**Kick-off memo: hand-worked model of a mobile crane, 1:50**

Crane hirers and dealers give scale models to customers, and adult collectors buy the same models for display. Both groups ask for a rough-terrain crane that works: outriggers, slewing upper, telescopic boom, fly jib, winch and hook. We plan 10,000 a year, at a factory cost of at most €25 each, tooling included.

**Size and weight**
- The full-size crane has a wheelbase of 3.8 m, so the model's is 76 mm, within 2 mm.
- With everything closed and the jib stowed on the model, it fits a tray of 310 x 80 x 90 mm.
- Buyers judge such a model by its weight in the hand: 0.5 to 0.8 kg.

**What it must do**
- The boom extends to at least twice its closed length and luffs from level to at least 70 degrees.
- The upper turns full circle without touching the carrier.
- The jacks stand at least 110 mm apart across the model and lift all wheels at least 1 mm. Raised, the pads clear the table by at least 6 mm, so that the model rolls.
- The hook rises at least 20 mm for each turn of the winch.
- Every motion stays where the hand leaves it, with the jib fitted.
- On its outriggers the model stands in every setting with an empty hook. With the boom closed it carries 40 g at any angle and in any direction, with the jib fitted.
- The jib comes off and goes back on without tools.

**Where it lives**
It stands indoors on shelves and desks. It has no batteries, and no oil or grease that could stain what it stands on.

Choice of materials, processes and suppliers is open.

The designer's answer:

## What the brief asks of a 0.7 kg model

Three cases size the crane.

- **Tipping sideways.** The boom is level and fully out over the side, with the jib fitted.
- **Holding the boom up.** The same setting puts the largest moment on the luffing gear, and no grease is allowed.
- **One jack carrying everything.** With 50 g on the hook, 0.73 kg x 9.81 = 7.2 N is the most that a jack can see.

The tray limits the closed boom and the width of the stowed outriggers.

## Choices that settle the layout

| Question | Chosen | Alternative | Why it loses |
|---|---|---|---|
| Boom | two inner sections, 140 mm of travel each | one inner section | it must keep some overlap, so it never reaches twice the closed length |
| Outriggers | two beams side by side in each box | beams end to end | at the 80 mm width limit, with the same pads and 12.5 mm left in the box, the jacks stand 98 mm apart |
| Holding the boom | drag in the luffing cylinders, 18.5 mm from the foot pin when level | friction on the 2 mm foot pin | about 0.43 N m at 1 mm radius needs 430 N of rubbing |
| Carrier and upper | zinc castings | ABS mouldings | ABS has a sixth of zinc's density, and the model would fall far below 0.5 kg |
| Base boom | channel open on top, with a lid | closed cast tube | half a degree of draft over 202 mm is 1.8 mm a side, against 0.2 mm of sliding play |

## Outriggers nearly as long as the carrier is wide

Each beam reaches 50 mm from its jack's axis and is 4 mm wide and 7.2 mm high. It travels 34.3 mm, and a lug on its tail meets the ends of a slot both ways. Extended, 12.5 mm stays in the box and the jack stands 61 mm from the middle.

At 7.2 N on one jack, the moment at the box's mouth is 7.2 x 37.5 = 270 N mm. The section there, less the spring's pocket, has a modulus of 26 mm³, so the stress is about 10 MPa. The tail presses on the box's floor with 7.2 x 37.5 / 12.5 = 22 N. A base plate forms that floor, and posts of the body hold it close to the boxes.

A steel leaf under the tail presses with about 4 N and keeps a stowed beam in. The M3 jack has a plain 2.3 mm shank, which passes the tube's thread, so the pad can rise until the model rolls.

## A slewing joint that stays down

The frame lies on a PTFE washer on a 22 mm ring and turns about a 6 mm shouldered rivet. A bowed washer under the rivet's head adds drag and holds the frame down with an estimated 40 N.

Fully out and level, the centre of mass lies an estimated 53 mm from the axis. The moment is 0.68 x 9.81 x 0.053 = 0.35 N m. The washer resists 40 x 0.011 = 0.44 N m, so the upper stays seated as long as the washer gives 0.35 / 0.011 = 32 N, which has to be measured.

The cab passes 1.2 mm above the fenders. The closest place in the full turn is at the ring, where the staked heads of the cab's studs pass about 0.6 mm outside it.

## Boom, cylinders and jib

The base boom is cast with its foot, cylinder bracket and side recesses. A 1 mm aluminium lid closes it. The inner sections are extruded aluminium, since an extrusion needs no draft. They run with 0.2 mm of play a side and keep at least 40 mm of overlap. A spring leaf in a groove under each tail presses with about 8 N to hold the length, and its toe is the end stop. On the floor alone its drag is about 8 x 0.2 = 1.6 N, against the estimated 0.8 N that both sections, head, jib and hook weigh together.

Two 2.5 mm steel rods run in acetal barrels. A dry rubber O-ring in each mouth grips its rod. Both together should drag with 40 N, somewhere between 27 and 55 N, and the extended boom needs about 23 N just above level. That sets the rings' seats at 4.8 mm in diameter, where the rubber is squeezed by 0.39 mm. At 4.9 mm it would be 0.34 mm, and the drag, which grows roughly with the squeeze to the power of 1.5, would be 33 N, or only 21 N with the loosest rings. Closed, the rods stand on the barrels' pin. At 78 degrees the boom's heel meets the frame, with the rods still 5 mm past the rings.

The jib is a lattice channel, open on top so that its core draws. Its claws hang on the two rivets of the boom head. Its own weight seats them, and lifting it at the root frees it. It stows beside the boom on a ledge and a peg.

## A winch without gears

The crank is pinned straight to the drum. The cord lifts π x 7.1 = 22 mm a turn on the bare core and π x 8.8 = 28 mm on the full drum. A bowed washer presses the drum against its bracket, and that friction holds the hook: about 9 N x 0.2 x 4 mm = 7 N mm, against 0.5 N x 4.4 mm = 2.2 N mm on the full drum.

## How the pieces are made

At 10,000 a year, dies and moulds pay for shapes, and wire, strip and bar serve the rest. Each casting takes one colour, so no masking is needed between colours. The hood's black grille is a separate moulding.

| Pieces | Material | Process | What it asks of the shape |
|---|---|---|---|
| Body, base plate, frame, cab, base boom, jib | zinc, painted | die casting | draft, open undersides or tops, slides for side detail |
| Beams, pads, boom head, hook block, hook | zinc, painted; pads nickelled | die casting in small dies | simple partings; the beams are tapped afterwards |
| Hubs, hood panel, tank, air cleaner, seat, collars | ABS | moulding | thin walls |
| Drum, barrels | acetal | moulding with slides | bores cored from the ends |
| Glazing; tyres | polystyrene; TPE | moulding | a cup that tapers; lugs that draw sideways |
| Inner sections | aluminium 6063 | extruded, sawn, anodised | one profile along the length |
| Boom lid | aluminium 5052 | sheared strip | flat, of the strip's own width |
| Axles, crank, rods, jacks, slewing rivet | steel C10C, plated | cut, bent, headed or rolled wire | stock diameters |
| Leaves, bowed washers | stainless 301 | stamped strip | constant thickness |
| Sheaves | brass | turned from bar | round, with plain grooves |

Grooved pins, a spring pin, hollow rivets, O-rings, the PTFE washer and the cord are bought.

## Order of assembly

1. Paint the castings. Glue panel, tank and air cleaner to the body.
2. Put glazing and seat in the cab and stake it to the frame. Fit drum, washer and crank, pin them and wind on the cord.
3. Rivet the frame to the body. This comes before the base plate, which covers the rivet.
4. Lay in beams with their jacks, springs and axles. Stake the base plate on, then press on the wheels.
5. Glue the lid into the base boom. Push the middle section in from the boom's rear, since the stop at the mouth blocks its spring. The inner section enters from the front, before the middle collar with its stop is glued on. Glue on the inner collar and the head.
6. Stake the O-rings into the barrels and push in the rods. Pin barrels and boom to the frame, and the rods to the boom. Hang the jib, reeve the cord and tie on the block.

## Check against the brief

| Target | Verdict |
|---|---|
| Wheelbase 76 mm | met: 76 mm |
| Tray 310 x 80 x 90 mm | met: about 277 x 68 x 80 mm |
| 0.5 to 0.8 kg | met by calculation: 0.68 kg |
| Boom twice its closed length | met: 221 to 501 mm |
| Level to 70 degrees | met: 0 to 78 degrees |
| Full turn | met: about 0.6 mm clear at the ring, 1.2 mm over the fenders |
| Jacks 110 mm apart | met: 122 mm |
| Wheels lifted 1 mm | met: about 2.1 mm after the beams' and axles' play, with 5.5 mm of thread engaged |
| Pads 6 mm clear | met: about 8 mm |
| Hook 20 mm a turn | met: 22 to 28 mm |
| Motions stay put | to be tested; by the estimate even the loosest O-rings drag with 27 N, against the 23 N that the extended boom needs just above level; rubber relaxes over the years, and if that costs more than 4 N the seats must be tighter |
| Stands with an empty hook | to be tested; the estimate leaves 61 − 53 = 8 mm |
| 40 g with the boom closed | to be tested; the estimate allows 50 g out to 440 mm, and the closed boom reaches 377 mm; on the cylinders 40 g adds 0.39 x 403 / 18.5 = 8.5 N to the closed boom's own need of an estimated 13 N, and these 22 N stay below the 27 N of the loosest O-rings |
| Jib without tools | met, but the cord must be untied and reeved again |
| No grease or batteries | met: every joint runs dry |
| €25 | not costed; one-colour castings, the gearless winch and bought pins serve it, but quotes for pieces, tooling and assembly must settle it |

These weak spots stay open until the buyer has answered on the first three and the die caster on the last:

- Fully out and level, the hook bears only 680 x 8 / (657 − 61) = 9 g before the model tips.
- Raising the boom against the rings alone takes up to 40 N x 37 mm = 1.5 N m, at about 48 degrees, or 55 N x 37 mm = 2.0 N m with the tightest rings. That is more than the slewing washer holds down, so the other hand must steady the upper. If the buyer refuses that, the cylinders need a hold that lets go for raising.
- Each sliding joint can droop by 0.4 mm in 40 mm, or 0.6 degrees.
- Some cast walls are uneven: solid 4 mm beams, a 5 mm roof on the counterweight, and 0.75 mm lips beside the boom's lid.

design.py (build123d, millimetres) builds the pieces and their assembly, and ends with product, the parts list, where each made piece names the folder of its shop programs. Its other words: bodies: what moves as one, the first standing still; joins: how the copies of a body hold; joints: a tree, each at 0 in the pose drawn; holds_by: the pair that keeps a setting, or hand, or load; lifted: off the floor for this move; stops: copies that meet at the end of a range; loops: pins that close a linkage; couples: gears, screws, belts and cables; cables: drawn only; order: each copy with the way it comes from, and how far; show: about six seconds of the product at work; comes_out: pulls right out; in_place: wound, tied or threaded where it sits; carries: the load of its use; yearly: how many are made in a year; spec: the ratings, loads, sizes and flows of such a product. Part 1 of 2:

FILE: design.py
"""Die-cast 1:50 model of a rough-terrain crane: outriggers, slewing upper, telescopic boom, lattice fly jib and winch."""
from math import atan2, cos, degrees, dist, pi, radians, sin, tan

from build123d import *


# Outlines are side views, (x, z); profiles of round pieces are (r, z).
DRAFT, FINE = 1, 0.5  # usual draft, and that of guides and deep cores, in degrees
WALL = 1.5
PLAY = 0.2  # across a running, glued or staked fit
PIN_D, GROOVED_D = 2, 2.08  # pins to ISO 8742: the grooved middle grips a hole of the pin's own size, and the smooth ends are journals
PIN_RUN, RIVET_HOLE = PIN_D + PLAY, PIN_D + PLAY / 2
LEAF_T, LEAF_R = 0.25, 1  # strip and bend radius of the friction leaves
LEAF_SOLE = LEAF_T / 2 - 0.04  # the leaves are drawn a little into the floors that they press on
STUD_D, STUD_HEAD_D, STUD_HEAD_H = 2.4, 3.8, 0.7  # cast studs, staked after fitting

SLEW, LUFF, FALL, BLOCK_TURN = -16, 32.7, 48, -58
LUFF_MIN, LUFF_MAX = 0, 78

# Carrier
AXLE_X, AXLE_Z, AXLE_D = 38, 18.3, 2.5
SKIRT, SILL, DECK, HOOD = 12, 22, 35, 42.7
TAIL, HOOD_FRONT, SLOPE_FOOT, NOSE = -82, -47.5, -39.2, 73
CHASSIS_Y, ROOM_Y, FENDER_Y, SIDE_Y = 12.8, 11.2, 12, 30
FENDER = [(-21, SILL), (-21, 24), (-14, 38.5), (14, 38.5), (21, 24), (21, SILL)]
WELL = [(-19.8, 20), (-19.6, 24), (-13.2, 37.1), (13.2, 37.1), (19.6, 24), (19.8, 20)]
LID = [(46.3, 32.5), (46.5, 33.5), (71.2, 31.8), (71.4, 31)]
STEP_Y, LADDER_FOOT = 27, 13
SIDE_LADDER = [(-15.5, LADDER_FOOT), (-15.5, 26), (-18.3, 31.7), (-18.3, 33), (-7.3, 33), (-7.3, 31.7), (-9.5, 26), (-9.5, LADDER_FOOT)]
SIDE_LADDER_GAPS = [[(-14.3, 26.8), (-16.7, 31.7), (-8.6, 31.7), (-10.6, 26.8)], (-14.4, -10.6, 17.5, 25.5), (-14.4, -10.6, 14.1, 16.4)]
REAR_LADDER, REAR_LADDER_GAPS = (-61.8, -57, LADDER_FOOT, 29), [(-60.7, -58.1, 21.3, 27.8), (-60.7, -58.1, 14.1, 20.2)]
RING_D, RING_TOP = 22, 37.7
GLIDE_BORE, GLIDE_T = 6.6, 0.5  # a PTFE washer tops the slewing ring
PLATE_T = 2
PANEL_PEGS, PANEL_PEG_D = [(-44, -6), (-44, 6)], 2
TANK_X, TANK_Z, TANK_D, TANK_PEG_D = 2.2, 25.8, 17, 3
CLEANER_X, CLEANER_Z, CLEANER_D, CLEANER_PEG_D, CLEANER_SEAT_Y = -57.5, 38, 6.5, 4.6, -7.7
TRACK_Y, TYRE_D, TYRE_W, LUGS, HUB_D, HUB_SEAT_D = 30.7, 36, 14, 18, 21.5, 19.2
HUB_FLOOR = 3.2  # the axle bottoms in both hubs, which sets the wheels' end float
AXLE_L = 2 * (TRACK_Y - HUB_FLOOR)

# Outriggers
BOXES = [(66.7, 1), (-70.3, -1)]  # middle of each box, and the way that it faces
BOX_X, BOX_Y, BOX_TOP, LANE, POST_X = 6.6, 23.5, 23.5, 2.7, 7.8
BEAM_Z, BEAM_W, BEAM_H, BEAM_L, BEAM_PLAY = 14, 4, 7.2, 50, 0.2
JACK_Y, BEAM_TRAVEL = 61, 34.3
LUG_W, LUG_Y, LUG_H, BEAM_LEAD = 2, (46.3, 48.8), 1.2, 0.6  # the tail's stop lug and chamfer
PLATE_LOW, PLATE_TOP, LANE_ROOF = SKIRT + 0.3, BEAM_Z - 0.25, BEAM_Z + BEAM_H + 0.05  # floors and roofs of the boxes
DRAG_Y, DRAG_W, DRAG_L, DRAG_POCKET, DRAG_FREE = 40.5, 2.4, 16, 0.8, 8  # a leaf under each beam's tail, bent DRAG_FREE degrees further than it sits: 4 N
POSTS = [(x - way * POST_X, y, root) for (x, way), root in zip(BOXES, (31.2, HOOD - WALL)) for y in (-5.5, 5.5)]  # they hold those floors against the beams' tails
TUBE_D, TUBE_BOTTOM, TUBE_TOP = 5.5, -1, 16.7
JACK_D, JACK_PITCH, JACK_THREAD, JACK_FOOT = 3, 0.5, (14.5, 21.5), 1  # M3
JACK_SHANK_D = 2.3  # it passes the thread's crests, which are 2.46 apart at the least
PAD_D, PAD_H, PAD_RIBS = 15, 4, 8

# Upper, about the slewing axis
FLOOR_TOP, SLOT_Y, CHEEK_Y, ARM_BOTTOM = 39.7, 6.9, 9.5, 52.3
FOOT, RAM_FOOT, WINCH = (-26.5, 55.3), (8.5, 43.3), (-69.5, 67.3)
WEIGHT_X, WEIGHT_Y, WEIGHT_Z = (-80.5, -62.5), 15.5, (49.5, 60)
CHEEK = [(11, RING_TOP), (11, 45.5), (5.5, 46), (-8.5, 52.7), (-11, 52.7), (-18, 58.3), (-64, 58.8), (-64, ARM_BOTTOM), (-31, ARM_BOTTOM), (-16, RING_TOP)]
RIVET_D, RIVET_TAIL_D, RIVET_HEAD_D, RIVET_HEAD_H, RIVET_BORE, WASHER_GAP = 6, 4, 10, 1.8, 2.6, 0.8
CAB = [(-10.3, FLOOR_TOP), (23.5, FLOOR_TOP), (16.8, 70), (-9.8, 70)]
CAB_Y, CAB_WALL, CAB_FLOOR = (13, 29), 1.2, 41
CAB_WINDOW = [(-1, 66.7), (15, 66.7), (19.5, 45.3), (-1, 55.5)]
CAB_STUDS, CAB_LUG_H = [(-7, 11.6), (7, 11.6)], 3  # (x, y): upright studs, staked under the frame's floor
CRANK_D, CRANK_THROW, CRANK_BEND, CRANK_Y = 3, 8, 3, (-33, -20.5, 10.5)
DRUM_D, DRUM_CORE_D, DRUM_Y, WINDING_D, CORD_D = 12.5, 6.5, (-7, 6.5), 9.4, 0.6
DRUM_PIN_D = 1  # through drum and crank, under the cord
SLEW_WASHER, BRAKE_WASHER = (6.3, 21, 0.35, WASHER_GAP), (3.2, 12, 0.15, 0.85)  # bore, outside, thickness and height as drawn, the brake's 0.2 into the drum
SLEW_WASHER_FREE, BRAKE_WASHER_FREE = 1.55, 1.4  # free heights: they press with 40 N and 9 N

# Boom, about its foot pin
BOOM_Y, BOOM_BOTTOM, BOOM_TOP, BOOM_WALL, HEEL = 6.75, 3, 18.5, 1.1, -0.4
MOUTH, KNEE, RAKE = 202.3, 5.5, 23  # the mouth and the collars lean back above the knee
RAM_HEAD, EYE_R, WEB_Y = (92.9, -0.6), 2.5, 2.2
REST_X, REST_TOP, PRONG_X, PRONG_Y, PRONG_TOP = (153.5, 162), 4.5, (158.3, 160.7), (-10.9, -9.7), 9.5  # the stowed jib lies on this ledge, over its prong
STOW_PEG, STOW_PEG_D, STOW_Y = (32, 6), 1.2, (-9.8, -7.4)  # its tip's hollow rivet goes on this peg
LID_W, LID_T = 11.8, 1
RECESS_X, RECESS_PITCH, RECESS_Z, RECESSES = 22.5, 10.15, 10.4, [0, *range(2, 12), 15, 16]
COLLAR_T, COLLAR_LIP, COLLAR_BOTTOM, HEAD_X, HEAD_KNEE = 3, 1.5, 1.7, 210, 3
SLIDE_PLAY, TUBE_WALL, GROOVE, STOP_W, STROKE = 0.2, 1, 1, 4, 140
MID = (10.4, BOOM_BOTTOM + BOOM_WALL + SLIDE_PLAY, BOOM_TOP - LID_T - SLIDE_PLAY)  # width, bottom and top of each extruded section
INNER = (MID[0] - 2 * (TUBE_WALL + SLIDE_PLAY), MID[1] + GROOVE + TUBE_WALL + SLIDE_PLAY, MID[2] - TUBE_WALL - SLIDE_PLAY)
MID_X, INNER_X = (14, MOUTH + COLLAR_T - COLLAR_LIP), (19, HEAD_X + HEAD_KNEE)
STOP_X = (MOUTH - 5, MID_X[1])  # rear faces of the stops under the two sections
LEAF_W, LEAF_L, LEAF_TAB, LEAF_TOE, LEAF_FREE = 5, 22, 2.9, 1.5, 12  # bent LEAF_FREE degrees further than it sits: 8 N
BARREL_L, BARREL_D, BARREL_Y, ROD_D, ROD_FLAT, ROD_END, ROD_LEAD = 54.5, 6.6, 3.1, 2.5, 4.4, 2.2, 0.4

# Head and jib, from HEAD_X
HEAD_PINS, HEAD_SLOT_Y, HEAD_CHEEK_Y, HEAD_Y = [(4.5, 16.7), (3, 0.1)], 3.85, 5.4, 5.9
JIB_ROOT, JIB_TIP, JIB_Y, JIB_ROOM_Y = 10, 196, (3.7, 2.8), (2.4, 1.6)
JIB_TOP, JIB_BOTTOM, CHORD, BAR = (17.6, -8.4), (1, -13.9), 1.6, 1.1
JIB_NODES = [17.5, 32, 46, 59.5, 72, 83.5, 94, 103.5, 112.5, 121, 128.5, 135.5, 142, 147.5, 153, 157.5, 162, 166]
TIP_PIN, TENON_L = (189.5, -10.2), 12
CLAW_R, CLAW_GRIP = (3.5, 3), 1.2  # the jib's claws hang on the head's two rivets
SHEAVE_D, SHEAVE_W, HEAD_SHEAVE_D, HEAD_SHEAVE_W, SHEAVE_GROOVE = 8, 2.2, 7.5, 4.2, 0.7

# Hook block, from its becket
BLOCK_R, BLOCK_SLOT_Y, BLOCK_Y, BLOCK_SHEAVE_Z, HOOK_PIN_Z = 6.3, 3.1, 5, -7, -14.8
HOOK_R, HOOK_T, HOOK_DROP = 3.9, 2.4, 8.8


# Features that the pieces share
def rect(u0, u1, v0, v1):
    return [(u0, v0), (u1, v0), (u1, v1), (u0, v1)]


def lean(height, draft=DRAFT):
    return height * tan(radians(draft))


def raked(x, z):
    """The point at height z of a face that leans back from x at the knee."""
    return x - lean(z - KNEE, RAKE), z


def face(outline, corner=0):
    outline = list(outline)
    clockwise = sum(a[0] * b[1] - b[0] * a[1] for a, b in zip(outline, outline[1:] + outline[:1])) < 0
    with BuildSketch() as sketch:
        Polygon(*outline[::-1 if clockwise else 1], align=None)
        if corner:
            fillet(sketch.vertices(), corner)
    return sketch.face()


def slab(outline, y0, y1, draft=0, corner=0, mode=Mode.ADD):
    """A side view drawn out from y0 to y1; with draft, both flanks lean in from its lowest point."""
    low, high = min(z for x, z in outline) - 0.1, max(z for x, z in outline) + 0.1
    (y0, y1), inset = sorted((y0, y1)), lean(high - low, draft)
    with BuildPart() as feature:
        extrude(Plane.XZ.offset(-y1) * face(outline, corner), y1 - y0)
        if draft:
            extrude(Plane.YZ * face([(y0, low), (y1, low), (y1 - inset, high), (y0 + inset, high)]), 500, both=True, mode=Mode.INTERSECT)
    return add(feature.part, mode=mode)


def drawn(plane, outline, depth, angle=DRAFT, corner=0, mode=Mode.ADD):
    """An outline drawn out from its plane, narrowing as it goes."""
    with BuildPart() as feature:
        extrude(plane * face(outline, corner), depth)
        if angle:
            draft(feature.faces().sort_by(Axis(plane.origin, plane.z_dir))[1:-1], plane, angle)
    return add(feature.part, mode=mode)


def both_ways(outline, half_width, angle=FINE):
    """A side view drawn out to both sides of the middle."""
    drawn(Plane.XZ, outline, half_width, angle)
    drawn(Plane.ZX, [(z, x) for x, z in outline], half_width, angle)


def pad(plan, z0, z1, draft=DRAFT, corner=0, mode=Mode.ADD):
    """A plan drawn from z0 up or down to z1, narrowing as it goes."""
    way = 1 if z1 > z0 else -1
    return drawn(Plane((0, 0, z0), (1, 0, 0), (0, 0, way)), [(x, way * y) for x, y in plan], abs(z1 - z0), draft, corner, mode)


def peg(start, way, d, length, draft=0, mode=Mode.ADD):
    """A round boss or hole that narrows as it goes."""
    plane = Plane(start, z_dir=way)
    return add(Solid.make_cone(d / 2, d / 2 - lean(length, draft), length, plane) if draft else Solid.make_cylinder(d / 2, length, plane), mode=mode)


def cross_peg(at, d, y0, y1, draft=0, mode=Mode.ADD):
    return peg((at[0], y0, at[1]), (0, y1 - y0, 0), d, abs(y1 - y0), draft, mode)


def cross_hole(at, d, y0=-40, y1=40):
    return cross_peg(at, d, y0, y1, mode=Mode.SUBTRACT)


def turned(profile, mode=Mode.ADD):
    return revolve(Plane.XZ * face(profile), Axis.Z, mode=mode)


def stud(start, way, grip, staked):
    """A cast stud through a wall of thickness grip, with its head staked or still to be staked."""
    peg(start, way, STUD_D, grip + (0 if staked else STUD_HEAD_H * (STUD_HEAD_D / STUD_D) ** 2))
    if staked:
        peg(Vector(start) + Vector(way) * grip, way, STUD_HEAD_D, STUD_HEAD_H)


def moved(outline, x, way=1):
    return [(x + way * u, z) for u, z in outline]


# Carrier
def body_hollows():
    """All that is hollow under the body"""
    half, slot = BEAM_W / 2 + BEAM_PLAY, LUG_W / 2 + 0.3
    with BuildPart() as guides:  # three ribs carry each box's lanes across the chassis; the middle one roofs both beams
        for x, way in BOXES:
            pad(rect(x - way * POST_X, x + way * BOX_X, -CHASSIS_Y, CHASSIS_Y), HOOD, BEAM_Z - 0.1, FINE)
            for side in (-1, 1):
                pad(moved(rect(LANE - slot - 0.1, LANE + half, -20, 20), x, side), BEAM_Z - 0.1, HOOD, FINE, mode=Mode.SUBTRACT)
    with BuildPart() as hollows:
        slab([(TAIL + 1.6, 10), (TAIL + 2.1, HOOD - 1.6), (HOOD_FRONT - 2.2, HOOD - 1.6), (SLOPE_FOOT - 0.5, DECK - WALL), (18, DECK - WALL), (NOSE - 2.3, 29.8), (NOSE - 2, 10)], -ROOM_Y, ROOM_Y, DRAFT, 1)
        add(guides.part, mode=Mode.SUBTRACT)
        for x, way in BOXES:
            slab(rect(x - LANE - half, x + LANE + half, 10, BEAM_Z - 0.1), -40, 40)
            for side in (-1, 1):
                lane = x - side * way * LANE
                pad(rect(lane - half, lane + half, -40, 40), BEAM_Z - 0.1, LANE_ROOF, FINE)
                pad(rect(lane - slot, lane + slot, side * (JACK_Y - LUG_Y[0]), side * (JACK_Y - LUG_Y[1] - BEAM_TRAVEL)), LANE_ROOF, LANE_ROOF + LUG_H + PLAY, FINE)  # its ends stop the beam
        for side in (-1, 1):
            for x in (-AXLE_X, AXLE_X):
                slab(moved(WELL, x), side * (FENDER_Y + 1.3), side * 45, DRAFT, 0.6)
            pad(rect(-15.7, -8.6, side * 14, side * (STEP_Y - 1.3)), SILL - 1, 31.6, 2, 0.8)  # under the steps
            pad(rect(-61.3, -59, side * 14, side * (STEP_Y - 1.3)), SILL - 1, 27.5, 2, 0.6)
        pad(rect(-2.6, 12.6, 14, STEP_Y - 1.3), SILL - 1, 30.5, 2, 0.8)  # in the tool box
        pad(rect(-69.6, -65.6, -20.8, -13.5), BEAM_Z + BEAM_H, 29, 2)  # in the battery box
    return hollows.part


def make_body(staked=True):
    with BuildPart() as body:
        # Engine hood, deck and front locker
        slab([(TAIL, SKIRT), (TAIL + 0.5, HOOD), (HOOD_FRONT, HOOD), (HOOD_FRONT, HOOD - 1.4), (SLOPE_FOOT, DECK), (18, DECK), (NOSE - 0.3, 31.2), (NOSE - 0.1, SILL), (-65, SILL), (-65, SKIRT)], -CHASSIS_Y, CHASSIS_Y, DRAFT)
        slab(LID, -10.8, 10.8)
        pad(rect(-74, -63, -CHASSIS_Y - 0.3, CHASSIS_Y + 0.3), SILL, 40.8)  # engine doors
        slab(rect(-73, -65.5, 40.7, 41.8), -CHASSIS_Y + 0.1, CHASSIS_Y - 0.1)  # their hinges
        track = RING_TOP - GLIDE_T
        turned([(RING_D / 2, DECK - 0.5), (RING_D / 2 - 0.1, track), (8.5, track), (8.3, DECK), (4.8, DECK), (4.6, track - 0.2), (0, track - 0.2), (0, DECK - 0.5)])  # slewing ring
        peg((11.5, -8.5, DECK - 0.5), (0, 0, 1), 3, 1.3)  # dummy cap of the slew lock
        # Outrigger boxes with end flanges and gussets
        for x, way in BOXES:
            slab(moved([(0.2 - BOX_X, SKIRT), (BOX_X + 0.1, SKIRT), (BOX_X - 0.1, BOX_TOP), (-BOX_X, BOX_TOP), (-BOX_X, SILL)], x, way), 1 - BOX_Y, BOX_Y - 1)
            for side in (-1, 1):
                slab(moved([(0.2 - BOX_X, SKIRT), (8.2, SKIRT), (8, BOX_TOP + 1), (-8, BOX_TOP + 1), (-8, SILL), (-BOX_X, SILL)], x, way), side * (BOX_Y - WALL), side * BOX_Y, DRAFT)
                slab(moved(rect(6, 9.7, SKIRT, SKIRT + 1.2), x, way), side * 14.5, side * 22.7)
                for y in (side * 14.5, side * 22.7, *[9.5] * (side * way > 0 < way)):
                    slab(moved([(6, SKIRT), (9.7, SKIRT), (9.7, SKIRT + 1.2), (6, 21)], x, way), y - 0.65, y + 0.65, DRAFT)
            extrude(Plane.YZ.offset(x + way * 6.6) * face([(-BOX_Y + 1, SKIRT), (-BOX_Y - 2.5, SKIRT), (-BOX_Y - 2.5, 14), (-BOX_Y + 1, 23)]), 0.55, both=True)  # tie-down lug
        pad(rect(-72.5, -61, -22.4, -11), SILL, 29.3)  # battery box
        pad(rect(-72.1, -61.4, -22, -11), 29.3, 30.5)  # its lid
        pad(rect(-71, -66, -22.8, -22), SILL, 28.5)  # its catch
        # Fenders, steps and ladders
        for side in (-1, 1):
            for x in (-AXLE_X, AXLE_X):
                slab(moved(FENDER, x), side * FENDER_Y, side * SIDE_Y, DRAFT)
            pad(rect(-18.5, -7.1, side * 11.5, side * (STEP_Y + 0.2)), SILL, 33)
            pad(rect(-62.5, -55, side * 11.5, side * (STEP_Y + 0.2)), SILL, 29)
        pad(rect(-4, 14, 11.5, STEP_Y), SILL, 32)  # tool box
        pad(rect(TANK_X - 3.2, TANK_X + 3.2, -14.8, -11.5), SILL, TANK_Z + 3.5)  # seat of the tank's peg
        add(body_hollows(), mode=Mode.SUBTRACT)
        for side in (-1, 1):
            slab(SIDE_LADDER, side * STEP_Y, side * SIDE_Y)
            slab(rect(*REAR_LADDER), side * STEP_Y, side * SIDE_Y)
            for gap in SIDE_LADDER_GAPS + REAR_LADDER_GAPS:
                slab(gap if isinstance(gap, list) else rect(*gap), side * STEP_Y, side * 40, mode=Mode.SUBTRACT)
            for x in (-AXLE_X, AXLE_X):
                slab(rect(x - 1.1, x + 1.1, AXLE_Z + AXLE_D / 2 + 0.1, SILL), side * (ROOM_Y + 0.1), side * (FENDER_Y + 1.2))  # bears on the axle
        pad(rect(CLEANER_X - 3.5, CLEANER_X + 3.5, -11.5, CLEANER_SEAT_Y), HOOD - WALL, CLEANER_Z - 3.5, FINE)  # seat of the air cleaner's peg
        for x, y, root in POSTS:
            peg((x, y, root), (0, 0, -1), 5.4, root - PLATE_TOP, DRAFT)
            stud((x, y, PLATE_TOP), (0, 0, -1), PLATE_TOP - PLATE_LOW, staked)
        peg((0, 0, DECK - 3), (0, 0, 1), RIVET_D + PLAY, 7, mode=Mode.SUBTRACT)
        for x, y in PANEL_PEGS:
            peg((x, y, DECK), (0, 0, 1), PANEL_PEG_D + PLAY, 6, mode=Mode.SUBTRACT)
        cross_hole((TANK_X, TANK_Z), TANK_PEG_D + PLAY, -16, -10)
        cross_hole((CLEANER_X, CLEANER_Z), CLEANER_PEG_D + PLAY, -13, CLEANER_SEAT_Y)
    return body.part


PLATE_UNDERSIDE = [(TAIL + 1.8, PLATE_LOW), (-58.5, PLATE_LOW), (-52.5, SILL), (49, SILL), (55, PLATE_LOW), (70.8, PLATE_LOW)]


def axle_slot(x):
    return [(x - 1.5, SILL + 3), (x - 1.4, AXLE_Z - AXLE_D / 2 - 0.25), (x + 1.4, AXLE_Z - AXLE_D / 2 - 0.25), (x + 1.5, SILL + 3)]


def make_base_plate():
    """Floors of the outrigger boxes, axle housings and driveline"""
    half = LANE + BEAM_W / 2
    with BuildPart() as plate:
        slab(PLATE_UNDERSIDE + [(70.8, PLATE_TOP), (56.2, PLATE_TOP), (50, SILL + PLATE_T), (-53.5, SILL + PLATE_T), (-59.7, PLATE_TOP), (TAIL + 1.8, PLATE_TOP)], 0.45 - ROOM_Y, ROOM_Y - 0.45)
        slab([(-AXLE_X, SILL), (-AXLE_X, SILL - 2), (AXLE_X, SILL - 2), (AXLE_X, SILL)], -1.2, 1.2)  # propeller shaft
        pad(rect(-5, 5, -4, 4), SILL, SILL - 2.6, 10)  # transfer case
        for x in (-AXLE_X, AXLE_X):
            pad(rect(x - 3.3, x + 3.3, -15.7, 15.7), SILL, AXLE_Z - 3.1, 2)
            peg((x, 0, SILL), (0, 0, -1), 10.5, 7.8, 12)  # differential
            slab(axle_slot(x), -20, 20, mode=Mode.SUBTRACT)
        for x, way in BOXES:
            slab(rect(x - half, x + half, PLATE_LOW, PLATE_TOP), -BOX_Y, BOX_Y)
        for x, y, root in POSTS:
            peg((x, y, PLATE_LOW), (0, 0, 1), STUD_D + PLAY, PLATE_TOP - PLATE_LOW, mode=Mode.SUBTRACT)
    return plate.part

def make_hood_panel():
    run, drop = SLOPE_FOOT - HOOD_FRONT, HOOD - 1.4 - DECK
    with BuildPart() as panel:
        slab([(0, -1.4), (run, -1.4 - drop), (run + 1.5, -1.4 - drop), (run + 1.5, -0.9 - drop), (0, 0)], -12.2, 12.2)
        for y in range(-9, 10, 3):
            slab([(0, -0.3), (run + 1.5, -1.15 - drop), (run + 1.5, 1), (0, 1)], y - 0.4, y + 0.4, mode=Mode.SUBTRACT)
        for x, y in PANEL_PEGS:
            peg((x - HOOD_FRONT, y, -3.7), (0, 0, -1), PANEL_PEG_D, 3.3)
    return panel.part

def make_tank():
    """About its axis, z outward from the chassis; a cup on a central peg"""
    r, length = TANK_D / 2, 16.8
    with BuildPart() as tank:
        turned([(r + 0.6, 0), (r + 0.55, 2.6), (r, 2.7), (r - 0.15, length - 1), (r - 0.6, length - 0.25), (r - 1.3, length), (3.1, length), (3, length + 0.5), (0, length + 0.5),
                (0, -1.4), (TANK_PEG_D / 2, -1.4), (TANK_PEG_D / 2, 2.2), (TANK_PEG_D / 2 + 0.15, length - 1.4), (r - 1.5, length - 1.4), (r - 1.2, 0)])
        with Locations(Rot(0, 0, 22)):
            add(pad(rect(-2.2, 2.2, r - 1, r + 2), 0, 5, 2, 1, Mode.PRIVATE))  # filler cap
        with Locations(Rot(0, 0, -45)):
            add(pad(rect(-2, 2, r - 1, r + 0.5), 0, 14.5, mode=Mode.PRIVATE))  # gauge
        pad(rect(-0.6, 0.6, -6.5, -3.5), length - 0.5, length + 0.7, 0)  # drain
    return tank.part


def make_air_cleaner():
    """About its axis, z outward from the hood; it sits on a hollow peg"""
    r, length = CLEANER_D / 2, 9.5
    with BuildPart() as cleaner:
        turned([(0, length + 0.3), (r - 0.4, length), (r, length - 0.4), (r, 0), (CLEANER_PEG_D / 2, 0), (CLEANER_PEG_D / 2, -CLEANER_PEG_D), (0, -CLEANER_PEG_D)])
        peg((0, r - 1, 4), (0, 1, 0), 3, 2.3)
        peg((0, r + 1.3, 4), (0, 1, 0), 5.3, 1.2, 20)  # rain cap
        peg((0, 0, -CLEANER_PEG_D), (0, 0, 1), 2.7, length + CLEANER_PEG_D - 1.5, DRAFT, Mode.SUBTRACT)
    return cleaner.part


AXLE = [(0, -AXLE_L / 2), (AXLE_D / 2 - 0.3, -AXLE_L / 2), (AXLE_D / 2, 0.5 - AXLE_L / 2), (AXLE_D / 2, AXLE_L / 2 - 0.5), (AXLE_D / 2 - 0.3, AXLE_L / 2), (0, AXLE_L / 2)]


def make_axle():
    """A plain axle with knurled ends"""
    with BuildPart() as axle:
        turned(AXLE)
    return axle.part


def make_hub():
    """Hollow behind, with a boss for the axle and a drum for the tyre"""
    r, seat, bore = HUB_D / 2, HUB_SEAT_D / 2, AXLE_D / 2 - 0.02
    with BuildPart() as hub:
        turned([(0, 0.2), (0.9, 0.2), (1.1, -0.2), (3.1, -0.2), (3.4, -0.7), (4.8, -0.7), (5.2, -2.2), (7.1, -2.2), (7.3, -1.7), (8.5, -1.3), (9.3, 0), (r - 0.4, 0), (r, -0.4), (r, -1.4),
                (seat, -1.4), (seat - 0.1, -12), (seat - 1.3, -12), (seat - 1.5, -3.6), (2.7, -3.6), (2.5, -14.7), (bore, -14.7), (bore, -HUB_FLOOR), (0, -HUB_FLOOR)])
        with Locations((0, 0, -0.6)), PolarLocations(4.1, 10):
            Cylinder(0.4, 0.5)  # wheel bolts
    return hub.part


def make_tyre():
    r, half, seat = TYRE_D / 2, TYRE_W / 2, HUB_SEAT_D / 2 - 0.25
    with BuildPart() as tyre:
        for way, start in ((1, 0), (-1, 180 / LUGS)):
            lug = pad(rect(r - 4.5, r + 1, -1.7, 1.7), 0, way * half, 3, mode=Mode.PRIVATE)
            with PolarLocations(0, LUGS, start):
                add(lug)
        turned([(0, half - 0.1), (r - 2.3, half - 0.1), (r - 0.4, half - 1.5), (r, 0), (r - 0.4, 1.5 - half), (r - 2.3, 0.1 - half), (0, 0.1 - half)], Mode.INTERSECT)
        turned([(seat, half - 1.1), (HUB_D / 2 + 0.05, half - 1.1), (HUB_D / 2 + 0.15, half - 0.4), (12, half), (r - 4.2, half), (r - 3, half - 1.1), (r - 1.8, half - 3), (r - 1.5, 0),
                (r - 1.8, 3 - half), (r - 3, 1.1 - half), (r - 4.2, -half), (seat - 0.12, -half)])
        turned([(10.8, -half), (11.2, half - 3), (12.6, half - 3), (13, -half)], Mode.SUBTRACT)  # cored from the inner side
    return tyre.part


# Outriggers
def make_beam():
    """Along +y from the jack's axis."""
    half, lead = BEAM_W / 2, BEAM_L - 2 * BEAM_LEAD
    with BuildPart() as beam:
        pad([(-half, 0), (half, 0), (half, lead), (half - BEAM_LEAD, BEAM_L), (BEAM_LEAD - half, BEAM_L), (-half, lead)], 0, BEAM_H, FINE)
        extrude(Plane.YZ * face([(0, 4), (17, BEAM_H), (0, BEAM_H)]), BEAM_W, both=True, mode=Mode.SUBTRACT)
        peg((0, 0, 0), (0, 0, 1), TUBE_D, TUBE_TOP, 0.7)
        peg((0, 0, TUBE_BOTTOM), (0, 0, 1), TUBE_D + 0.4, -TUBE_BOTTOM)
        pad(rect(-LUG_W / 2, LUG_W / 2, *LUG_Y), BEAM_H, BEAM_H + LUG_H, 0)  # stop lug
        pad(rect(-(DRAG_W + PLAY) / 2, (DRAG_W + PLAY) / 2, DRAG_Y - DRAG_L / 2 - PLAY, DRAG_Y + DRAG_L / 2 + PLAY), 0, DRAG_POCKET, 0, mode=Mode.SUBTRACT)  # for the leaf
        peg((0, 0, TUBE_BOTTOM), (0, 0, 1), JACK_D, TUBE_TOP - TUBE_BOTTOM, mode=Mode.SUBTRACT)  # M3
    return beam.part


def make_leaf(line, width):
    """A strip bent along the given middle line."""
    (x0, z0), (x1, z1) = line[:2]
    with BuildPart() as leaf:
        with BuildLine(Plane.XZ):
            FilletPolyline(*line, radius=LEAF_R + LEAF_T / 2)
        with BuildSketch(Plane((x0, 0, z0), (0, 1, 0), (x1 - x0, 0, z1 - z0))):
            Rectangle(width, LEAF_T)
        sweep()
    return leaf.part


DRAG = [(-DRAG_L / 2, DRAG_POCKET - LEAF_T / 2), (0, PLATE_TOP - BEAM_Z + LEAF_SOLE), (DRAG_L / 2, DRAG_POCKET - LEAF_T / 2)]


def make_beam_spring():
    """Its crown drags on the box's floor and holds the beam up against the roof"""
    return make_leaf(DRAG, DRAG_W)


def jack_profile(thread_d):
    r, (start, end) = JACK_SHANK_D / 2, JACK_THREAD
    return [(0, JACK_FOOT), (r - 0.25, JACK_FOOT), (r, JACK_FOOT + 0.4), (r, start - 0.4), (thread_d / 2, start), (thread_d / 2, end - 0.4), (r, end), (0, end)]


def make_jack():
    with BuildPart() as jack:
        turned(jack_profile(JACK_D))
    return jack.part


def make_pad():
    r = PAD_D / 2
    with BuildPart() as foot:
        turned([(0, 0), (r, 0), (r, 1.2), (r - 0.6, 1.3), (r - 0.7, 1), (5, 1.9), (4.9, 2.3), (4.4, 2.55), (4.3, 2.25), (2.3, PAD_H - 0.7), (2.2, PAD_H), (0, PAD_H)])
        rib = slab([(2, 0.5), (r - 0.3, 0.5), (r - 0.3, 1.2), (2, PAD_H - 0.15)], -0.3, 0.3, mode=Mode.PRIVATE)
        with PolarLocations(0, PAD_RIBS):
            add(rib)
        peg((0, 0, JACK_FOOT), (0, 0, 1), JACK_SHANK_D - 0.08, PAD_H, mode=Mode.SUBTRACT)  # blind: the jack is pressed to its floor
    return foot.part


# Upper
def slot_y(z):
    """The inner faces of the frame's cheeks."""
    return SLOT_Y + lean(z - FLOOR_TOP, FINE)


def make_frame():
    (rear, front), (low, top), (wx, wz) = WEIGHT_X, WEIGHT_Z, WINCH
    heel_x = -33  # the tie that stops the boom's heel
    heel_z = FOOT[1] + (HEEL - (heel_x - FOOT[0]) * cos(radians(LUFF_MAX))) / sin(radians(LUFF_MAX))
    with BuildPart() as frame:
        slab(CHEEK, -CHEEK_Y, CHEEK_Y)
        slab([(wx - 6.4, top - 4), (wx + 6.4, top - 4), (wx + 6, top + 5), (wx + 2.6, wz + 3.9), (wx - 2.6, wz + 3.9), (wx - 6, top + 5)], -CHEEK_Y, CHEEK_Y, corner=3)  # winch brackets
        pad(rect(-90, 20, -slot_y(75), slot_y(75)), 75, FLOOR_TOP, FINE, mode=Mode.SUBTRACT)
        pad(rect(-22, -5, -SLOT_Y - 0.9, SLOT_Y + 0.9), top, ARM_BOTTOM, 2, mode=Mode.SUBTRACT)
        for side in (-1, 1):
            slab(rect(-65, -45, ARM_BOTTOM, top - 1), side * (CHEEK_Y - 0.6), side * CHEEK_Y, mode=Mode.SUBTRACT)
            slab(rect(-31, -10, ARM_BOTTOM, top), side * (CHEEK_Y - 0.3), side * CHEEK_Y, mode=Mode.SUBTRACT)
            cross_peg(FOOT, 4, side * 8, side * 10.5)
            cross_peg(WINCH, 6.6, side * 8, -11.5 if side < 0 else CRANK_Y[2])
        cross_peg(WINCH, 5.2, -11.5, -14.5)
        pad([(-16, -CHEEK_Y), (-12, -12), (10, -12), (11.5, -10.5), (11.5, 10.5), (10, 12), (10, CAB_Y[0] + CAB_WALL), (-10, CAB_Y[0] + CAB_WALL), (-12, 12), (-16, CHEEK_Y)], RING_TOP, FLOOR_TOP, 0)
        slab([(heel_x - 2.5, ARM_BOTTOM), (heel_x + 0.1, ARM_BOTTOM), (heel_x, heel_z), (heel_x - 2.4, heel_z)], -8, 8)
        slab(rect(-22, -10.6, 51, 52.5), 8, 12.5)  # valve shelf behind the cab
        both_ways([(rear, low), (front, low), (front - 0.2, top - 0.5), (front - 0.7, top), (rear + 1.2, top), (rear + 0.2, top - 1)], WEIGHT_Y)  # counterweight
        for y in (-9, 0, 9):
            pad(rect(rear + 5, front - 5, y - 2, y + 2), low, top - 5, 2, 1, Mode.SUBTRACT)  # cored no more than it must be to cast sound
        for at in (FOOT, RAM_FOOT):
            cross_hole(at, PIN_RUN)
        cross_hole(WINCH, CRANK_D + PLAY)
        for x, y in CAB_STUDS:
            peg((x, y, RING_TOP), (0, 0, 1), STUD_D + PLAY, FLOOR_TOP - RING_TOP, mode=Mode.SUBTRACT)
        peg((0, 0, RING_TOP), (0, 0, 1), RIVET_TAIL_D + PLAY, FLOOR_TOP - RING_TOP, mode=Mode.SUBTRACT)
    return frame.part


def rivet_profile(flared):
    """The slewing rivet's shoulder sets the gap for the bowed washer"""
    seat, tail, bore, lip_r, lip_h = DECK - WALL - WASHER_GAP, RIVET_TAIL_D / 2, RIVET_BORE / 2, 2.8, 0.6
    top = FLOOR_TOP + lip_h * (1 if flared else (lip_r**2 - bore**2) / (tail**2 - bore**2))
    end = [(tail, FLOOR_TOP), (lip_r, FLOOR_TOP), (lip_r, top)] if flared else [(tail, top)]
    return [(0, seat - RIVET_HEAD_H), (RIVET_HEAD_D / 2 - 0.4, seat - RIVET_HEAD_H), (RIVET_HEAD_D / 2, seat - RIVET_HEAD_H + 0.4), (RIVET_HEAD_D / 2, seat), (RIVET_D / 2, seat),
            (RIVET_D / 2, RING_TOP), (tail, RING_TOP), *end, (bore, top), (bore, FLOOR_TOP - 0.5), (0, FLOOR_TOP - 1)]


def make_slew_rivet(flared=True):
    with BuildPart() as rivet:
        turned(rivet_profile(flared))
    return rivet.part


def bow_radius(outside, thickness, height):
    """Of a bowed washer's hollow side."""
    return ((outside / 2) ** 2 + (height - thickness) ** 2) / (2 * (height - thickness))


def bowed_washer(bore, outside, thickness, height):
    r = bow_radius(outside, thickness, height)
    with BuildPart() as washer:
        with BuildSketch(Plane.XZ), Locations((0, r + thickness)):
            Circle(r + thickness)
            Circle(r, mode=Mode.SUBTRACT)
        extrude(amount=outside, both=True)
        turned(rect(bore / 2, outside / 2, -1, 2 * height), Mode.INTERSECT)
    return washer.part


def make_slew_washer():
    return bowed_washer(*SLEW_WASHER)


def make_brake_washer():
    return bowed_washer(*BRAKE_WASHER)


def cab_room(inset, z0, z1=CAB[2][1], mode=Mode.ADD):
    """What lies inset within the cab's outside, from z0 up to z1 at most."""
    (rear, low), (front, _), (brow, top), (nape, _) = CAB
    z1 = min(z1, top - inset)
    back, ahead = [[(a + (b - a) * (z - low) / (top - low) + way * inset, z) for z in (z0, z1)] for a, b, way in ((rear, nape, 1), (front, brow, -1))]
    inset += lean(z0 - low, FINE)
    return slab(back + ahead[::-1], CAB_Y[0] + inset, CAB_Y[1] - inset, FINE, mode=mode)


def make_cab(staked=True):
    (y0, y1), (front, low) = CAB_Y, CAB[1]
    with BuildPart() as cab:
        slab(CAB, y0, y1)
        fillet([edge for edge in cab.edges() if edge.center().Z > CAB_FLOOR], 0.8)
        slab(moved([(-0.5, low), (0.4, low), (0.2, CAB_FLOOR), (-0.5, CAB_FLOOR)], front), y0, y1)  # sill
        cab_room(CAB_WALL, low - 1, mode=Mode.SUBTRACT)
        slab(CAB_WINDOW, y0, y1, corner=1, mode=Mode.SUBTRACT)
        extrude(Plane.YZ.offset(14.5) * face(rect(y0 + 2, y1 - 2, 53, 67.3), 1.2), 10, mode=Mode.SUBTRACT)  # windscreen
        pad(rect(-5.5, 13, y0 + 2, y1 - 2), 68, 71, 0, 1, Mode.SUBTRACT)  # roof light
        for x, y in CAB_STUDS:
            slab(rect(x - 2, x + 2, low, low + CAB_LUG_H), y - 1.6, y0)  # the anvil bears on this lug, over the stud
            stud((x, y, low), (0, 0, -1), FLOOR_TOP - RING_TOP, staked)
    return cab.part


def make_glazing():
    """A clear cup that stands on the seat's floor"""
    with BuildPart() as glazing:
        cab_room(CAB_WALL + 0.1, CAB_FLOOR)
        cab_room(CAB_WALL + 1, CAB_FLOOR - 1, mode=Mode.SUBTRACT)
    return glazing.part


def make_seat():
    y, low = sum(CAB_Y) / 2, CAB[0][1]
    with BuildPart() as seat:
        cab_room(CAB_WALL + PLAY / 2, low, CAB_FLOOR)
        pad(rect(-3, 8.5, y - 5, y + 5), CAB_FLOOR, 50, 2, 1)
        slab([(-2.6, 49), (0.2, 49), (-0.6, 63.5), (-2.3, 63.5)], y - 4.3, y + 4.3, DRAFT)  # backrest
        pad(rect(11.5, 17, y - 4.8, y + 4.8), CAB_FLOOR, 54, 2, 0.8)  # console
        for lever in (-2.8, 0, 2.8):
            peg((13.5, y + lever, 54), (0, 0, 1), 1.5, 3, 3)
        pad(rect(-1.5, 7, y - 3.5, y + 3.5), low, 48.5, 2, mode=Mode.SUBTRACT)
        pad(rect(12.7, 15.8, y - 3.5, y + 3.5), low, 52.5, 2, mode=Mode.SUBTRACT)
    return seat.part


def make_crank():
    grip, arm, end = CRANK_Y
    with BuildPart() as crank:
        with BuildLine(Plane.YZ):
            FilletPolyline((end, 0), (arm, 0), (arm, -CRANK_THROW), (grip, -CRANK_THROW), radius=CRANK_BEND)
        with BuildSketch(Plane.XZ.offset(-end)):
            Circle(CRANK_D / 2)
        sweep()
        chamfer(crank.faces().filter_by(GeomType.PLANE).edges(), 0.3)
        Cylinder(DRUM_PIN_D / 2, 2 * CRANK_D, rotation=(0, 90, 0), mode=Mode.SUBTRACT)
    return crank.part


def make_drum():
    (z0, z1), r, core, bore = DRUM_Y, DRUM_D / 2, DRUM_CORE_D / 2, (CRANK_D + PLAY) / 2
    with BuildPart() as drum:
        turned([(bore, z0), (r, z0), (r, z0 + 1), (core, z0 + 1.3), (core, z1 - 1.3), (r, z1 - 1), (r, z1), (bore, z1)])
        Cylinder(DRUM_PIN_D / 2, DRUM_D, rotation=(0, 90, 0), mode=Mode.SUBTRACT)
    return drum.part


def make_winding():
    (z0, z1), turns = DRUM_Y, 18
    pitch = (z1 - z0 - 2.6) / turns
    with BuildPart() as winding:
        turned([(DRUM_CORE_D / 2, z1 - 1.3), (DRUM_CORE_D / 2, z0 + 1.3), *[(WINDING_D / 2 - 0.2 * (1 - k % 2), z0 + 1.3 + k * pitch / 2) for k in range(2 * turns + 1)]])
    return winding.part


# Boom
def boom_room(z1):
    """The channel, cored from above, and the rebate for its lid"""
    floor, ledge = BOOM_BOTTOM + BOOM_WALL, BOOM_TOP - LID_T
    half, rebate = MID[0] / 2 + SLIDE_PLAY + lean(z1 - floor, FINE), (LID_W + PLAY) / 2 + lean(z1 - ledge)
    with BuildPart() as room:
        pad(rect(-20, MOUTH + 20, -half, half), z1, floor, FINE)
        fillet(room.edges().filter_by(Axis.X).group_by(Axis.Z)[0], 0.3)
        pad(rect(-20, MOUTH + 20, -rebate, rebate), z1, ledge)
    return room.part


def make_base_boom():
    (x, z), floor, inside = RAM_HEAD, BOOM_BOTTOM + BOOM_WALL, BOOM_Y - 1
    with BuildPart() as boom:
        slab([(HEEL, BOOM_TOP), (HEEL, 0), (0, -EYE_R), (7, -EYE_R), (30, BOOM_BOTTOM), (x - 3, BOOM_BOTTOM), (x - EYE_R, z), (x + 1, z - 2.3), (110, BOOM_BOTTOM),
              (MOUTH - 2, BOOM_BOTTOM), (MOUTH - 2, COLLAR_BOTTOM), (MOUTH, COLLAR_BOTTOM), (MOUTH, KNEE), raked(MOUTH, BOOM_TOP)], -BOOM_Y, BOOM_Y)
        for at in ((0, 0), RAM_HEAD):
            cross_peg(at, 2 * EYE_R + 0.1, -BOOM_Y, BOOM_Y)
        add(boom_room(BOOM_TOP), mode=Mode.SUBTRACT)
        for pocket in ((3, 7, -inside, inside), (8.1, 31, -inside, inside), (x + 4.9, 111, -inside, inside), (x - 4, x + 3.9, -inside, -WEB_Y), (x - 4, x + 3.9, WEB_Y, inside)):
            pad(rect(*pocket), -4, BOOM_BOTTOM, mode=Mode.SUBTRACT)  # in the foot and the rods' bracket
        pad(rect(STOP_X[0], STOP_X[0] + 3, -STOP_W / 2, STOP_W / 2), floor, floor + GROOVE - 0.1, 0)  # stops the middle section
        for side in (-1, 1):
            recess = slab([(-4.4, 0), (0, -7.8), (4.4, 0), (0, 7.8)], side * (BOOM_Y - 0.3), side * BOOM_Y, corner=2.6, mode=Mode.PRIVATE)
            with Locations([(RECESS_X + k * RECESS_PITCH, 0, RECESS_Z) for k in RECESSES]):
                add(recess, mode=Mode.SUBTRACT)
            band = BOOM_TOP - LID_T - 0.3
            slab([(MOUTH - 2.5, BOOM_BOTTOM), (MOUTH - 2, BOOM_BOTTOM), (MOUTH - 2, KNEE), raked(MOUTH - 2, band), raked(MOUTH - 2.5, band), (MOUTH - 2.5, KNEE)],
                 side * (BOOM_Y - 0.25), side * BOOM_Y, mode=Mode.SUBTRACT)  # edge of the mouth's band; it ends under the rebate's thin lip
            slab(rect(*REST_X, BOOM_BOTTOM - 0.6, BOOM_BOTTOM), side * (BOOM_Y - WALL), side * BOOM_Y)  # rest pad
            cross_hole(RAM_HEAD, PIN_RUN, side * WEB_Y, side * BOOM_Y)
        for at in ((0, 0), RAM_HEAD):
            cross_hole(at, PIN_D)
        # Brackets for the stowed jib
        drawn(Plane.XZ.offset(BOOM_Y), rect(*REST_X, BOOM_BOTTOM + 0.1, REST_TOP), -PRONG_Y[0] - BOOM_Y + 0.2)
        pad(rect(*PRONG_X, *PRONG_Y), REST_TOP - 0.2, PRONG_TOP, 2)
        slab(moved(rect(-1.5, 1.5, STOW_PEG[1] - 1.5, STOW_PEG[1] + 1.5), STOW_PEG[0]), -BOOM_Y, STOW_Y[1])
        cross_peg(STOW_PEG, STOW_PEG_D, STOW_Y[1], STOW_Y[0], DRAFT)
    return boom.part


LID_L = round(raked(MOUTH, BOOM_TOP)[0] - HEEL)


def make_boom_lid():
    """Closes the channel's top, since a core as long as the boom would not draw"""
    with BuildPart() as lid:
        Box(LID_L, LID_W, LID_T, align=(Align.MIN, Align.CENTER, Align.MIN))
    return lid.part


def section_outline(section, grow=0):
    """(y, z) of a section, with the groove for its spring."""
    width, low, high = section
    y, groove = width / 2 + grow, width / 2 - TUBE_WALL - grow
    return [(-y, low - grow), (-groove, low - grow), (-groove, low + GROOVE - grow), (groove, low + GROOVE - grow), (groove, low - grow), (y, low - grow), (y, high + grow), (-y, high + grow)]


def section_bore(section):
    width, low, high = section
    return rect(TUBE_WALL - width / 2, width / 2 - TUBE_WALL, low + GROOVE + TUBE_WALL, high - TUBE_WALL)


def ahead_of(x, mode=Mode.SUBTRACT):
    """All that lies ahead of a raked face."""
    return slab([raked(x, 0), raked(x, 25), (x + 30, 25), (x + 30, 0)], -10, 10, mode=mode)


def leaf_x(stop_x):
    """Where a spring's tab stands, so that its toe meets the stop after a full stroke."""
    return stop_x - STROKE - LEAF_L

def make_section(section, span, stop_x):
    with BuildPart() as tube:
        extrude(Plane.YZ.offset(span[0]) * face(section_outline(section), 0.3), span[1] - span[0] + 2)
        extrude(Plane.YZ * face(section_bore(section), 0.3), span[1] + 2, mode=Mode.SUBTRACT)
        ahead_of(span[1])
        peg((leaf_x(stop_x), 0, section[1]), (0, 0, 1), LEAF_W + PLAY, GROOVE + TUBE_WALL + 0.5, mode=Mode.SUBTRACT)
    return tube.part


def make_mid_section():
    return make_section(MID, MID_X, STOP_X[0])

def make_inner_section():
    return make_section(INNER, INNER_X, STOP_X[1])


LEAF = [(0, LEAF_TAB), (0, LEAF_SOLE - 0.1), (LEAF_L / 2, GROOVE + SLIDE_PLAY - LEAF_SOLE), (LEAF_L - LEAF_TOE, LEAF_SOLE), (LEAF_L, LEAF_SOLE + 0.25)]


def make_section_spring():
    """A bowed leaf: it drags on the floor below it with two round bends, and its turned-up toe is the section's stop"""
    return make_leaf(LEAF, LEAF_W)


def collar_blank(half_width, low, high):
    return slab([(0, low), (COLLAR_T, low), (COLLAR_T, KNEE), raked(COLLAR_T, high), raked(0, high), (0, KNEE)], -half_width, half_width)


def make_mid_collar():
    with BuildPart() as socket:
        extrude(Plane.YZ * face(section_outline(MID, PLAY / 2)), 10, both=True)
        ahead_of(COLLAR_T - COLLAR_LIP)
    with BuildPart() as collar:
        collar_blank(BOOM_Y - 0.1, COLLAR_BOTTOM + 0.3, BOOM_TOP)
        add(socket.part, mode=Mode.SUBTRACT)
        extrude(Plane.YZ * face(section_outline(INNER, SLIDE_PLAY)), 10, both=True, mode=Mode.SUBTRACT)  # leaves the stop that stands in the inner section's groove
    return collar.part


def make_inner_collar():
    with BuildPart() as collar:
        collar_blank(BOOM_Y - 1, COLLAR_BOTTOM + 1.3, BOOM_TOP - 1)
        extrude(Plane.YZ * face(section_outline(INNER, PLAY / 2)), 10, both=True, mode=Mode.SUBTRACT)
    return collar.part


def head_slot():
    with BuildPart() as slot:
        drawn(Plane.ZY.offset(-30), rect(-30, 40, -HEAD_SLOT_Y - 0.27, HEAD_SLOT_Y + 0.27), 33, FINE)
    return slot.part


def make_head():
    low, high = INNER[1] - 0.2, INNER[2] + 0.1
    (y0, z0), _, (y1, z1), _ = section_bore(INNER)
    with BuildPart() as head:
        slab([raked(HEAD_KNEE, low), raked(HEAD_KNEE, high), (1, 18), (4, 19), (6.3, 20.7), (7.8, 19.9), (8.3, 16), (7.8, 3.4), (11, -0.6), (7.2, -4), (5.5, -3.6), (0, 0.5), (1.8, 3)], -HEAD_CHEEK_Y, HEAD_CHEEK_Y)
        (x0, upper), (x1, lower) = HEAD_PINS
        slab([(x0 - 1, upper), (x1 - 0.2, lower), (x1 + 1.8, lower), (x0 + 1, upper)], 0.2 - HEAD_Y, HEAD_Y - 0.2)  # rib between the bosses
        for at in HEAD_PINS:
            cross_peg(at, 4.4, -HEAD_Y, HEAD_Y)
        add(head_slot(), mode=Mode.SUBTRACT)
        slab([raked(HEAD_KNEE, low), raked(HEAD_KNEE, high), raked(HEAD_KNEE + 1.3, high), raked(HEAD_KNEE + 1.3, low)], -HEAD_CHEEK_Y, HEAD_CHEEK_Y)  # back plate
        slab([(-TENON_L, z0 + PLAY / 2), raked(HEAD_KNEE, z0 + PLAY / 2), raked(HEAD_KNEE, z1 - PLAY / 2), (-TENON_L, z1 - PLAY / 2)], y0 + 0.25, y1 - 0.25)  # tenon
        for side in (-1, 1):
            slab([(WALL - TENON_L, z0 + 1.4), raked(HEAD_KNEE - 0.5, z0 + 1.4), raked(HEAD_KNEE - 0.5, z1 - 1.4), (WALL - TENON_L, z1 - 1.4)], side * 0.8, side * y1, mode=Mode.SUBTRACT)
        for at in HEAD_PINS:
            cross_hole(at, RIVET_HOLE)
    return head.part


def jib_at(sizes, x):
    """A size that runs evenly from the jib's root to its tip."""
    return sizes[0] + (sizes[1] - sizes[0]) * (x - JIB_ROOT) / (JIB_TIP - JIB_ROOT)


def jib_plan(half_widths, x0, x1):
    return [(x, side * jib_at(half_widths, x)) for x, side in ((x0, -1), (x1, -1), (x1, 1), (x0, 1))]


def jib_room():
    """Between the jib's two sides, right through."""
    with BuildPart() as room:
        pad(jib_plan([y + 0.1 for y in JIB_ROOM_Y], -20, JIB_TIP + 20), 31, -35, FINE)
    return room.part


JIB_FLOOR = [(x, jib_at(JIB_BOTTOM, x) + 1.2) for x in (JIB_ROOT - 1, JIB_TIP - 1.9)]
JIB_TOP_SLOPE, JIB_BOTTOM_SLOPE = (degrees(atan2(root - tip, JIB_TIP - JIB_ROOT)) for root, tip in (JIB_TOP, JIB_BOTTOM))
CLAW_BACK = [(HEAD_PINS[0][0] + x, HEAD_PINS[0][1] + CLAW_R[0] + 0.1 - lean(x, JIB_TOP_SLOPE)) for x in (-1.2, 3.4)]  # a flat for the gate


def make_jib():
    """A lattice channel, open on top so that its core draws"""
    top = lambda x, down=0: (x, jib_at(JIB_TOP, x) - down)
    bottom = lambda x, up=0: (x, jib_at(JIB_BOTTOM, x) + up)
    feet = [a + 0.38 * (b - a) for a, b in zip(JIB_NODES, JIB_NODES[1:] + [JIB_NODES[-1] + 4])]
    zigzag = [p for a, b in zip(JIB_NODES, feet) for p in (top(a, CHORD - BAR / 2), bottom(b, CHORD - BAR / 2))]
    (x0, upper), (x1, lower) = HEAD_PINS
    with BuildPart() as jib:
        slab([(x0, upper), (x0 - 3, upper + 1.5), *CLAW_BACK, top(JIB_ROOT), top(JIB_TIP), bottom(JIB_TIP - 0.9), bottom(JIB_ROOT - 1), (x1 + 2.3, lower - 2.9), (x1, lower - 2.9), (x1, lower + 2.5),
              (x0 + 1.2, 4.8), (x0 + 1.2, upper)], -5, 5)
        for (x, z), r, way in zip(HEAD_PINS, CLAW_R, (1, -1)):  # the jib's weight seats the upper claws and draws them forward, and presses the lower ones back
            cross_peg((x, z), 2 * r, -5, 5)
            middle, half = x + way * PLAY / 2, PIN_RUN / 2
            cross_hole((middle, z - way * PLAY / 2), PIN_RUN)
            slab(moved([(-half, z - way * PLAY / 2), (half, z - way * PLAY / 2), (half, z - 4), (-4, z - 4), (-4, z - CLAW_GRIP), (-half, z - CLAW_GRIP)], middle), -5, 5, mode=Mode.SUBTRACT)
        pad(jib_plan(JIB_Y, -20, JIB_TIP + 20), -20, 25, 0, mode=Mode.INTERSECT)
        slab(rect(8.4, 10.3, 3.5, 17.2), -HEAD_CHEEK_Y, HEAD_CHEEK_Y)  # flanges at the head
        cross_peg((12.5, 9.7), 2.4, -JIB_Y[0] - 0.5, JIB_Y[0] + 0.5)
        add(jib_room() & slab([(-5, -10), (JIB_ROOT - 1, -10), *JIB_FLOOR, top(JIB_TIP - 1, -1), (-5, 25)], -6, 6, mode=Mode.PRIVATE), mode=Mode.SUBTRACT)
        add(jib_room() & slab(rect(TIP_PIN[0] - 5, TIP_PIN[0] + 4.5, -20, 0), -6, 6, mode=Mode.PRIVATE), mode=Mode.SUBTRACT)
        with BuildSketch(Plane.XZ):  # lacing of both sides
            for corners in [(bottom(14, CHORD - BAR / 2), *zigzag[:2]), *zip(zigzag, zigzag[1:], zigzag[2:])]:
                add(offset(face(corners), -BAR / 2, mode=Mode.PRIVATE))
        extrude(amount=5, both=True, mode=Mode.SUBTRACT)
        laced = slab([bottom(15, CHORD - 0.2), bottom(183.5, CHORD - 0.2), bottom(183.5, CHORD + 0.5), bottom(170, CHORD + 0.5), top(167, CHORD - 0.2), top(17, CHORD - 0.2)], -6, 6, mode=Mode.PRIVATE)
        add(laced - pad(jib_plan([y - 0.2 for y in JIB_Y], 0, JIB_TIP), -20, 25, 0, mode=Mode.PRIVATE), mode=Mode.SUBTRACT)  # the chords stand proud
        slab([bottom(20, 0.5), bottom(21.6, 0.5), top(23.2, 0.5), top(22.3, 0.5)], -JIB_ROOM_Y[0] - 0.1, JIB_ROOM_Y[0] + 0.1)  # bulkhead
        with BuildSketch(Location((0, 0, jib_at(JIB_BOTTOM, 0)), (0, JIB_BOTTOM_SLOPE, 0))):  # struts and diagonals of the underside
            for k, (a, b) in enumerate(zip(feet, feet[1:])):
                y = jib_at(JIB_ROOM_Y, b) - 0.3
                with Locations(((a + b) / 2, 0)):
                    Rectangle(b - a - 1.2, 2 * y)
                    if k < 9:
                        Rectangle(b - a + 1, BAR, degrees(atan2(2 * y, b - a)), mode=Mode.SUBTRACT)
        extrude(amount=1.5, dir=(lean(1, JIB_TOP_SLOPE), 0, 1), both=True, mode=Mode.SUBTRACT)
        cross_hole(TIP_PIN, PIN_RUN)
    return jib.part


def sheave_grooves(width):
    """Middles of the grooves."""
    return [0] if width == SHEAVE_W else [-1.25, 0, 1.25]


def make_sheave(d=SHEAVE_D, width=SHEAVE_W):
    with BuildPart() as sheave:
        Cylinder(d / 2, width)
        for z in sheave_grooves(width):
            turned(rect(d / 2 - SHEAVE_GROOVE, d / 2, z - 0.4, z + 0.4), Mode.SUBTRACT)
        Hole(PIN_RUN / 2)
    return sheave.part


def make_head_sheave():
    return make_sheave(HEAD_SHEAVE_D, HEAD_SHEAVE_W)


# Luffing cylinders
def ram_head(luff):
    """The rods' pin, seen from the barrels' pin."""
    (x, z), a = RAM_HEAD, radians(luff)
    return FOOT[0] + x * cos(a) - z * sin(a) - RAM_FOOT[0], FOOT[1] + x * sin(a) + z * cos(a) - RAM_FOOT[1]


RAM_L, RAM_MIN, RAM_MAX = (dist((0, 0), ram_head(luff)) for luff in (LUFF, LUFF_MIN, LUFF_MAX))
ROD_L = round(RAM_MIN - PIN_D / 2, 1)  # closed, the rods stand on the barrels' pin
ORING_BORE, ORING_CORD = 2.2, 1.6  # an O-ring in each mouth runs dry on its rod and drags with about 20 N
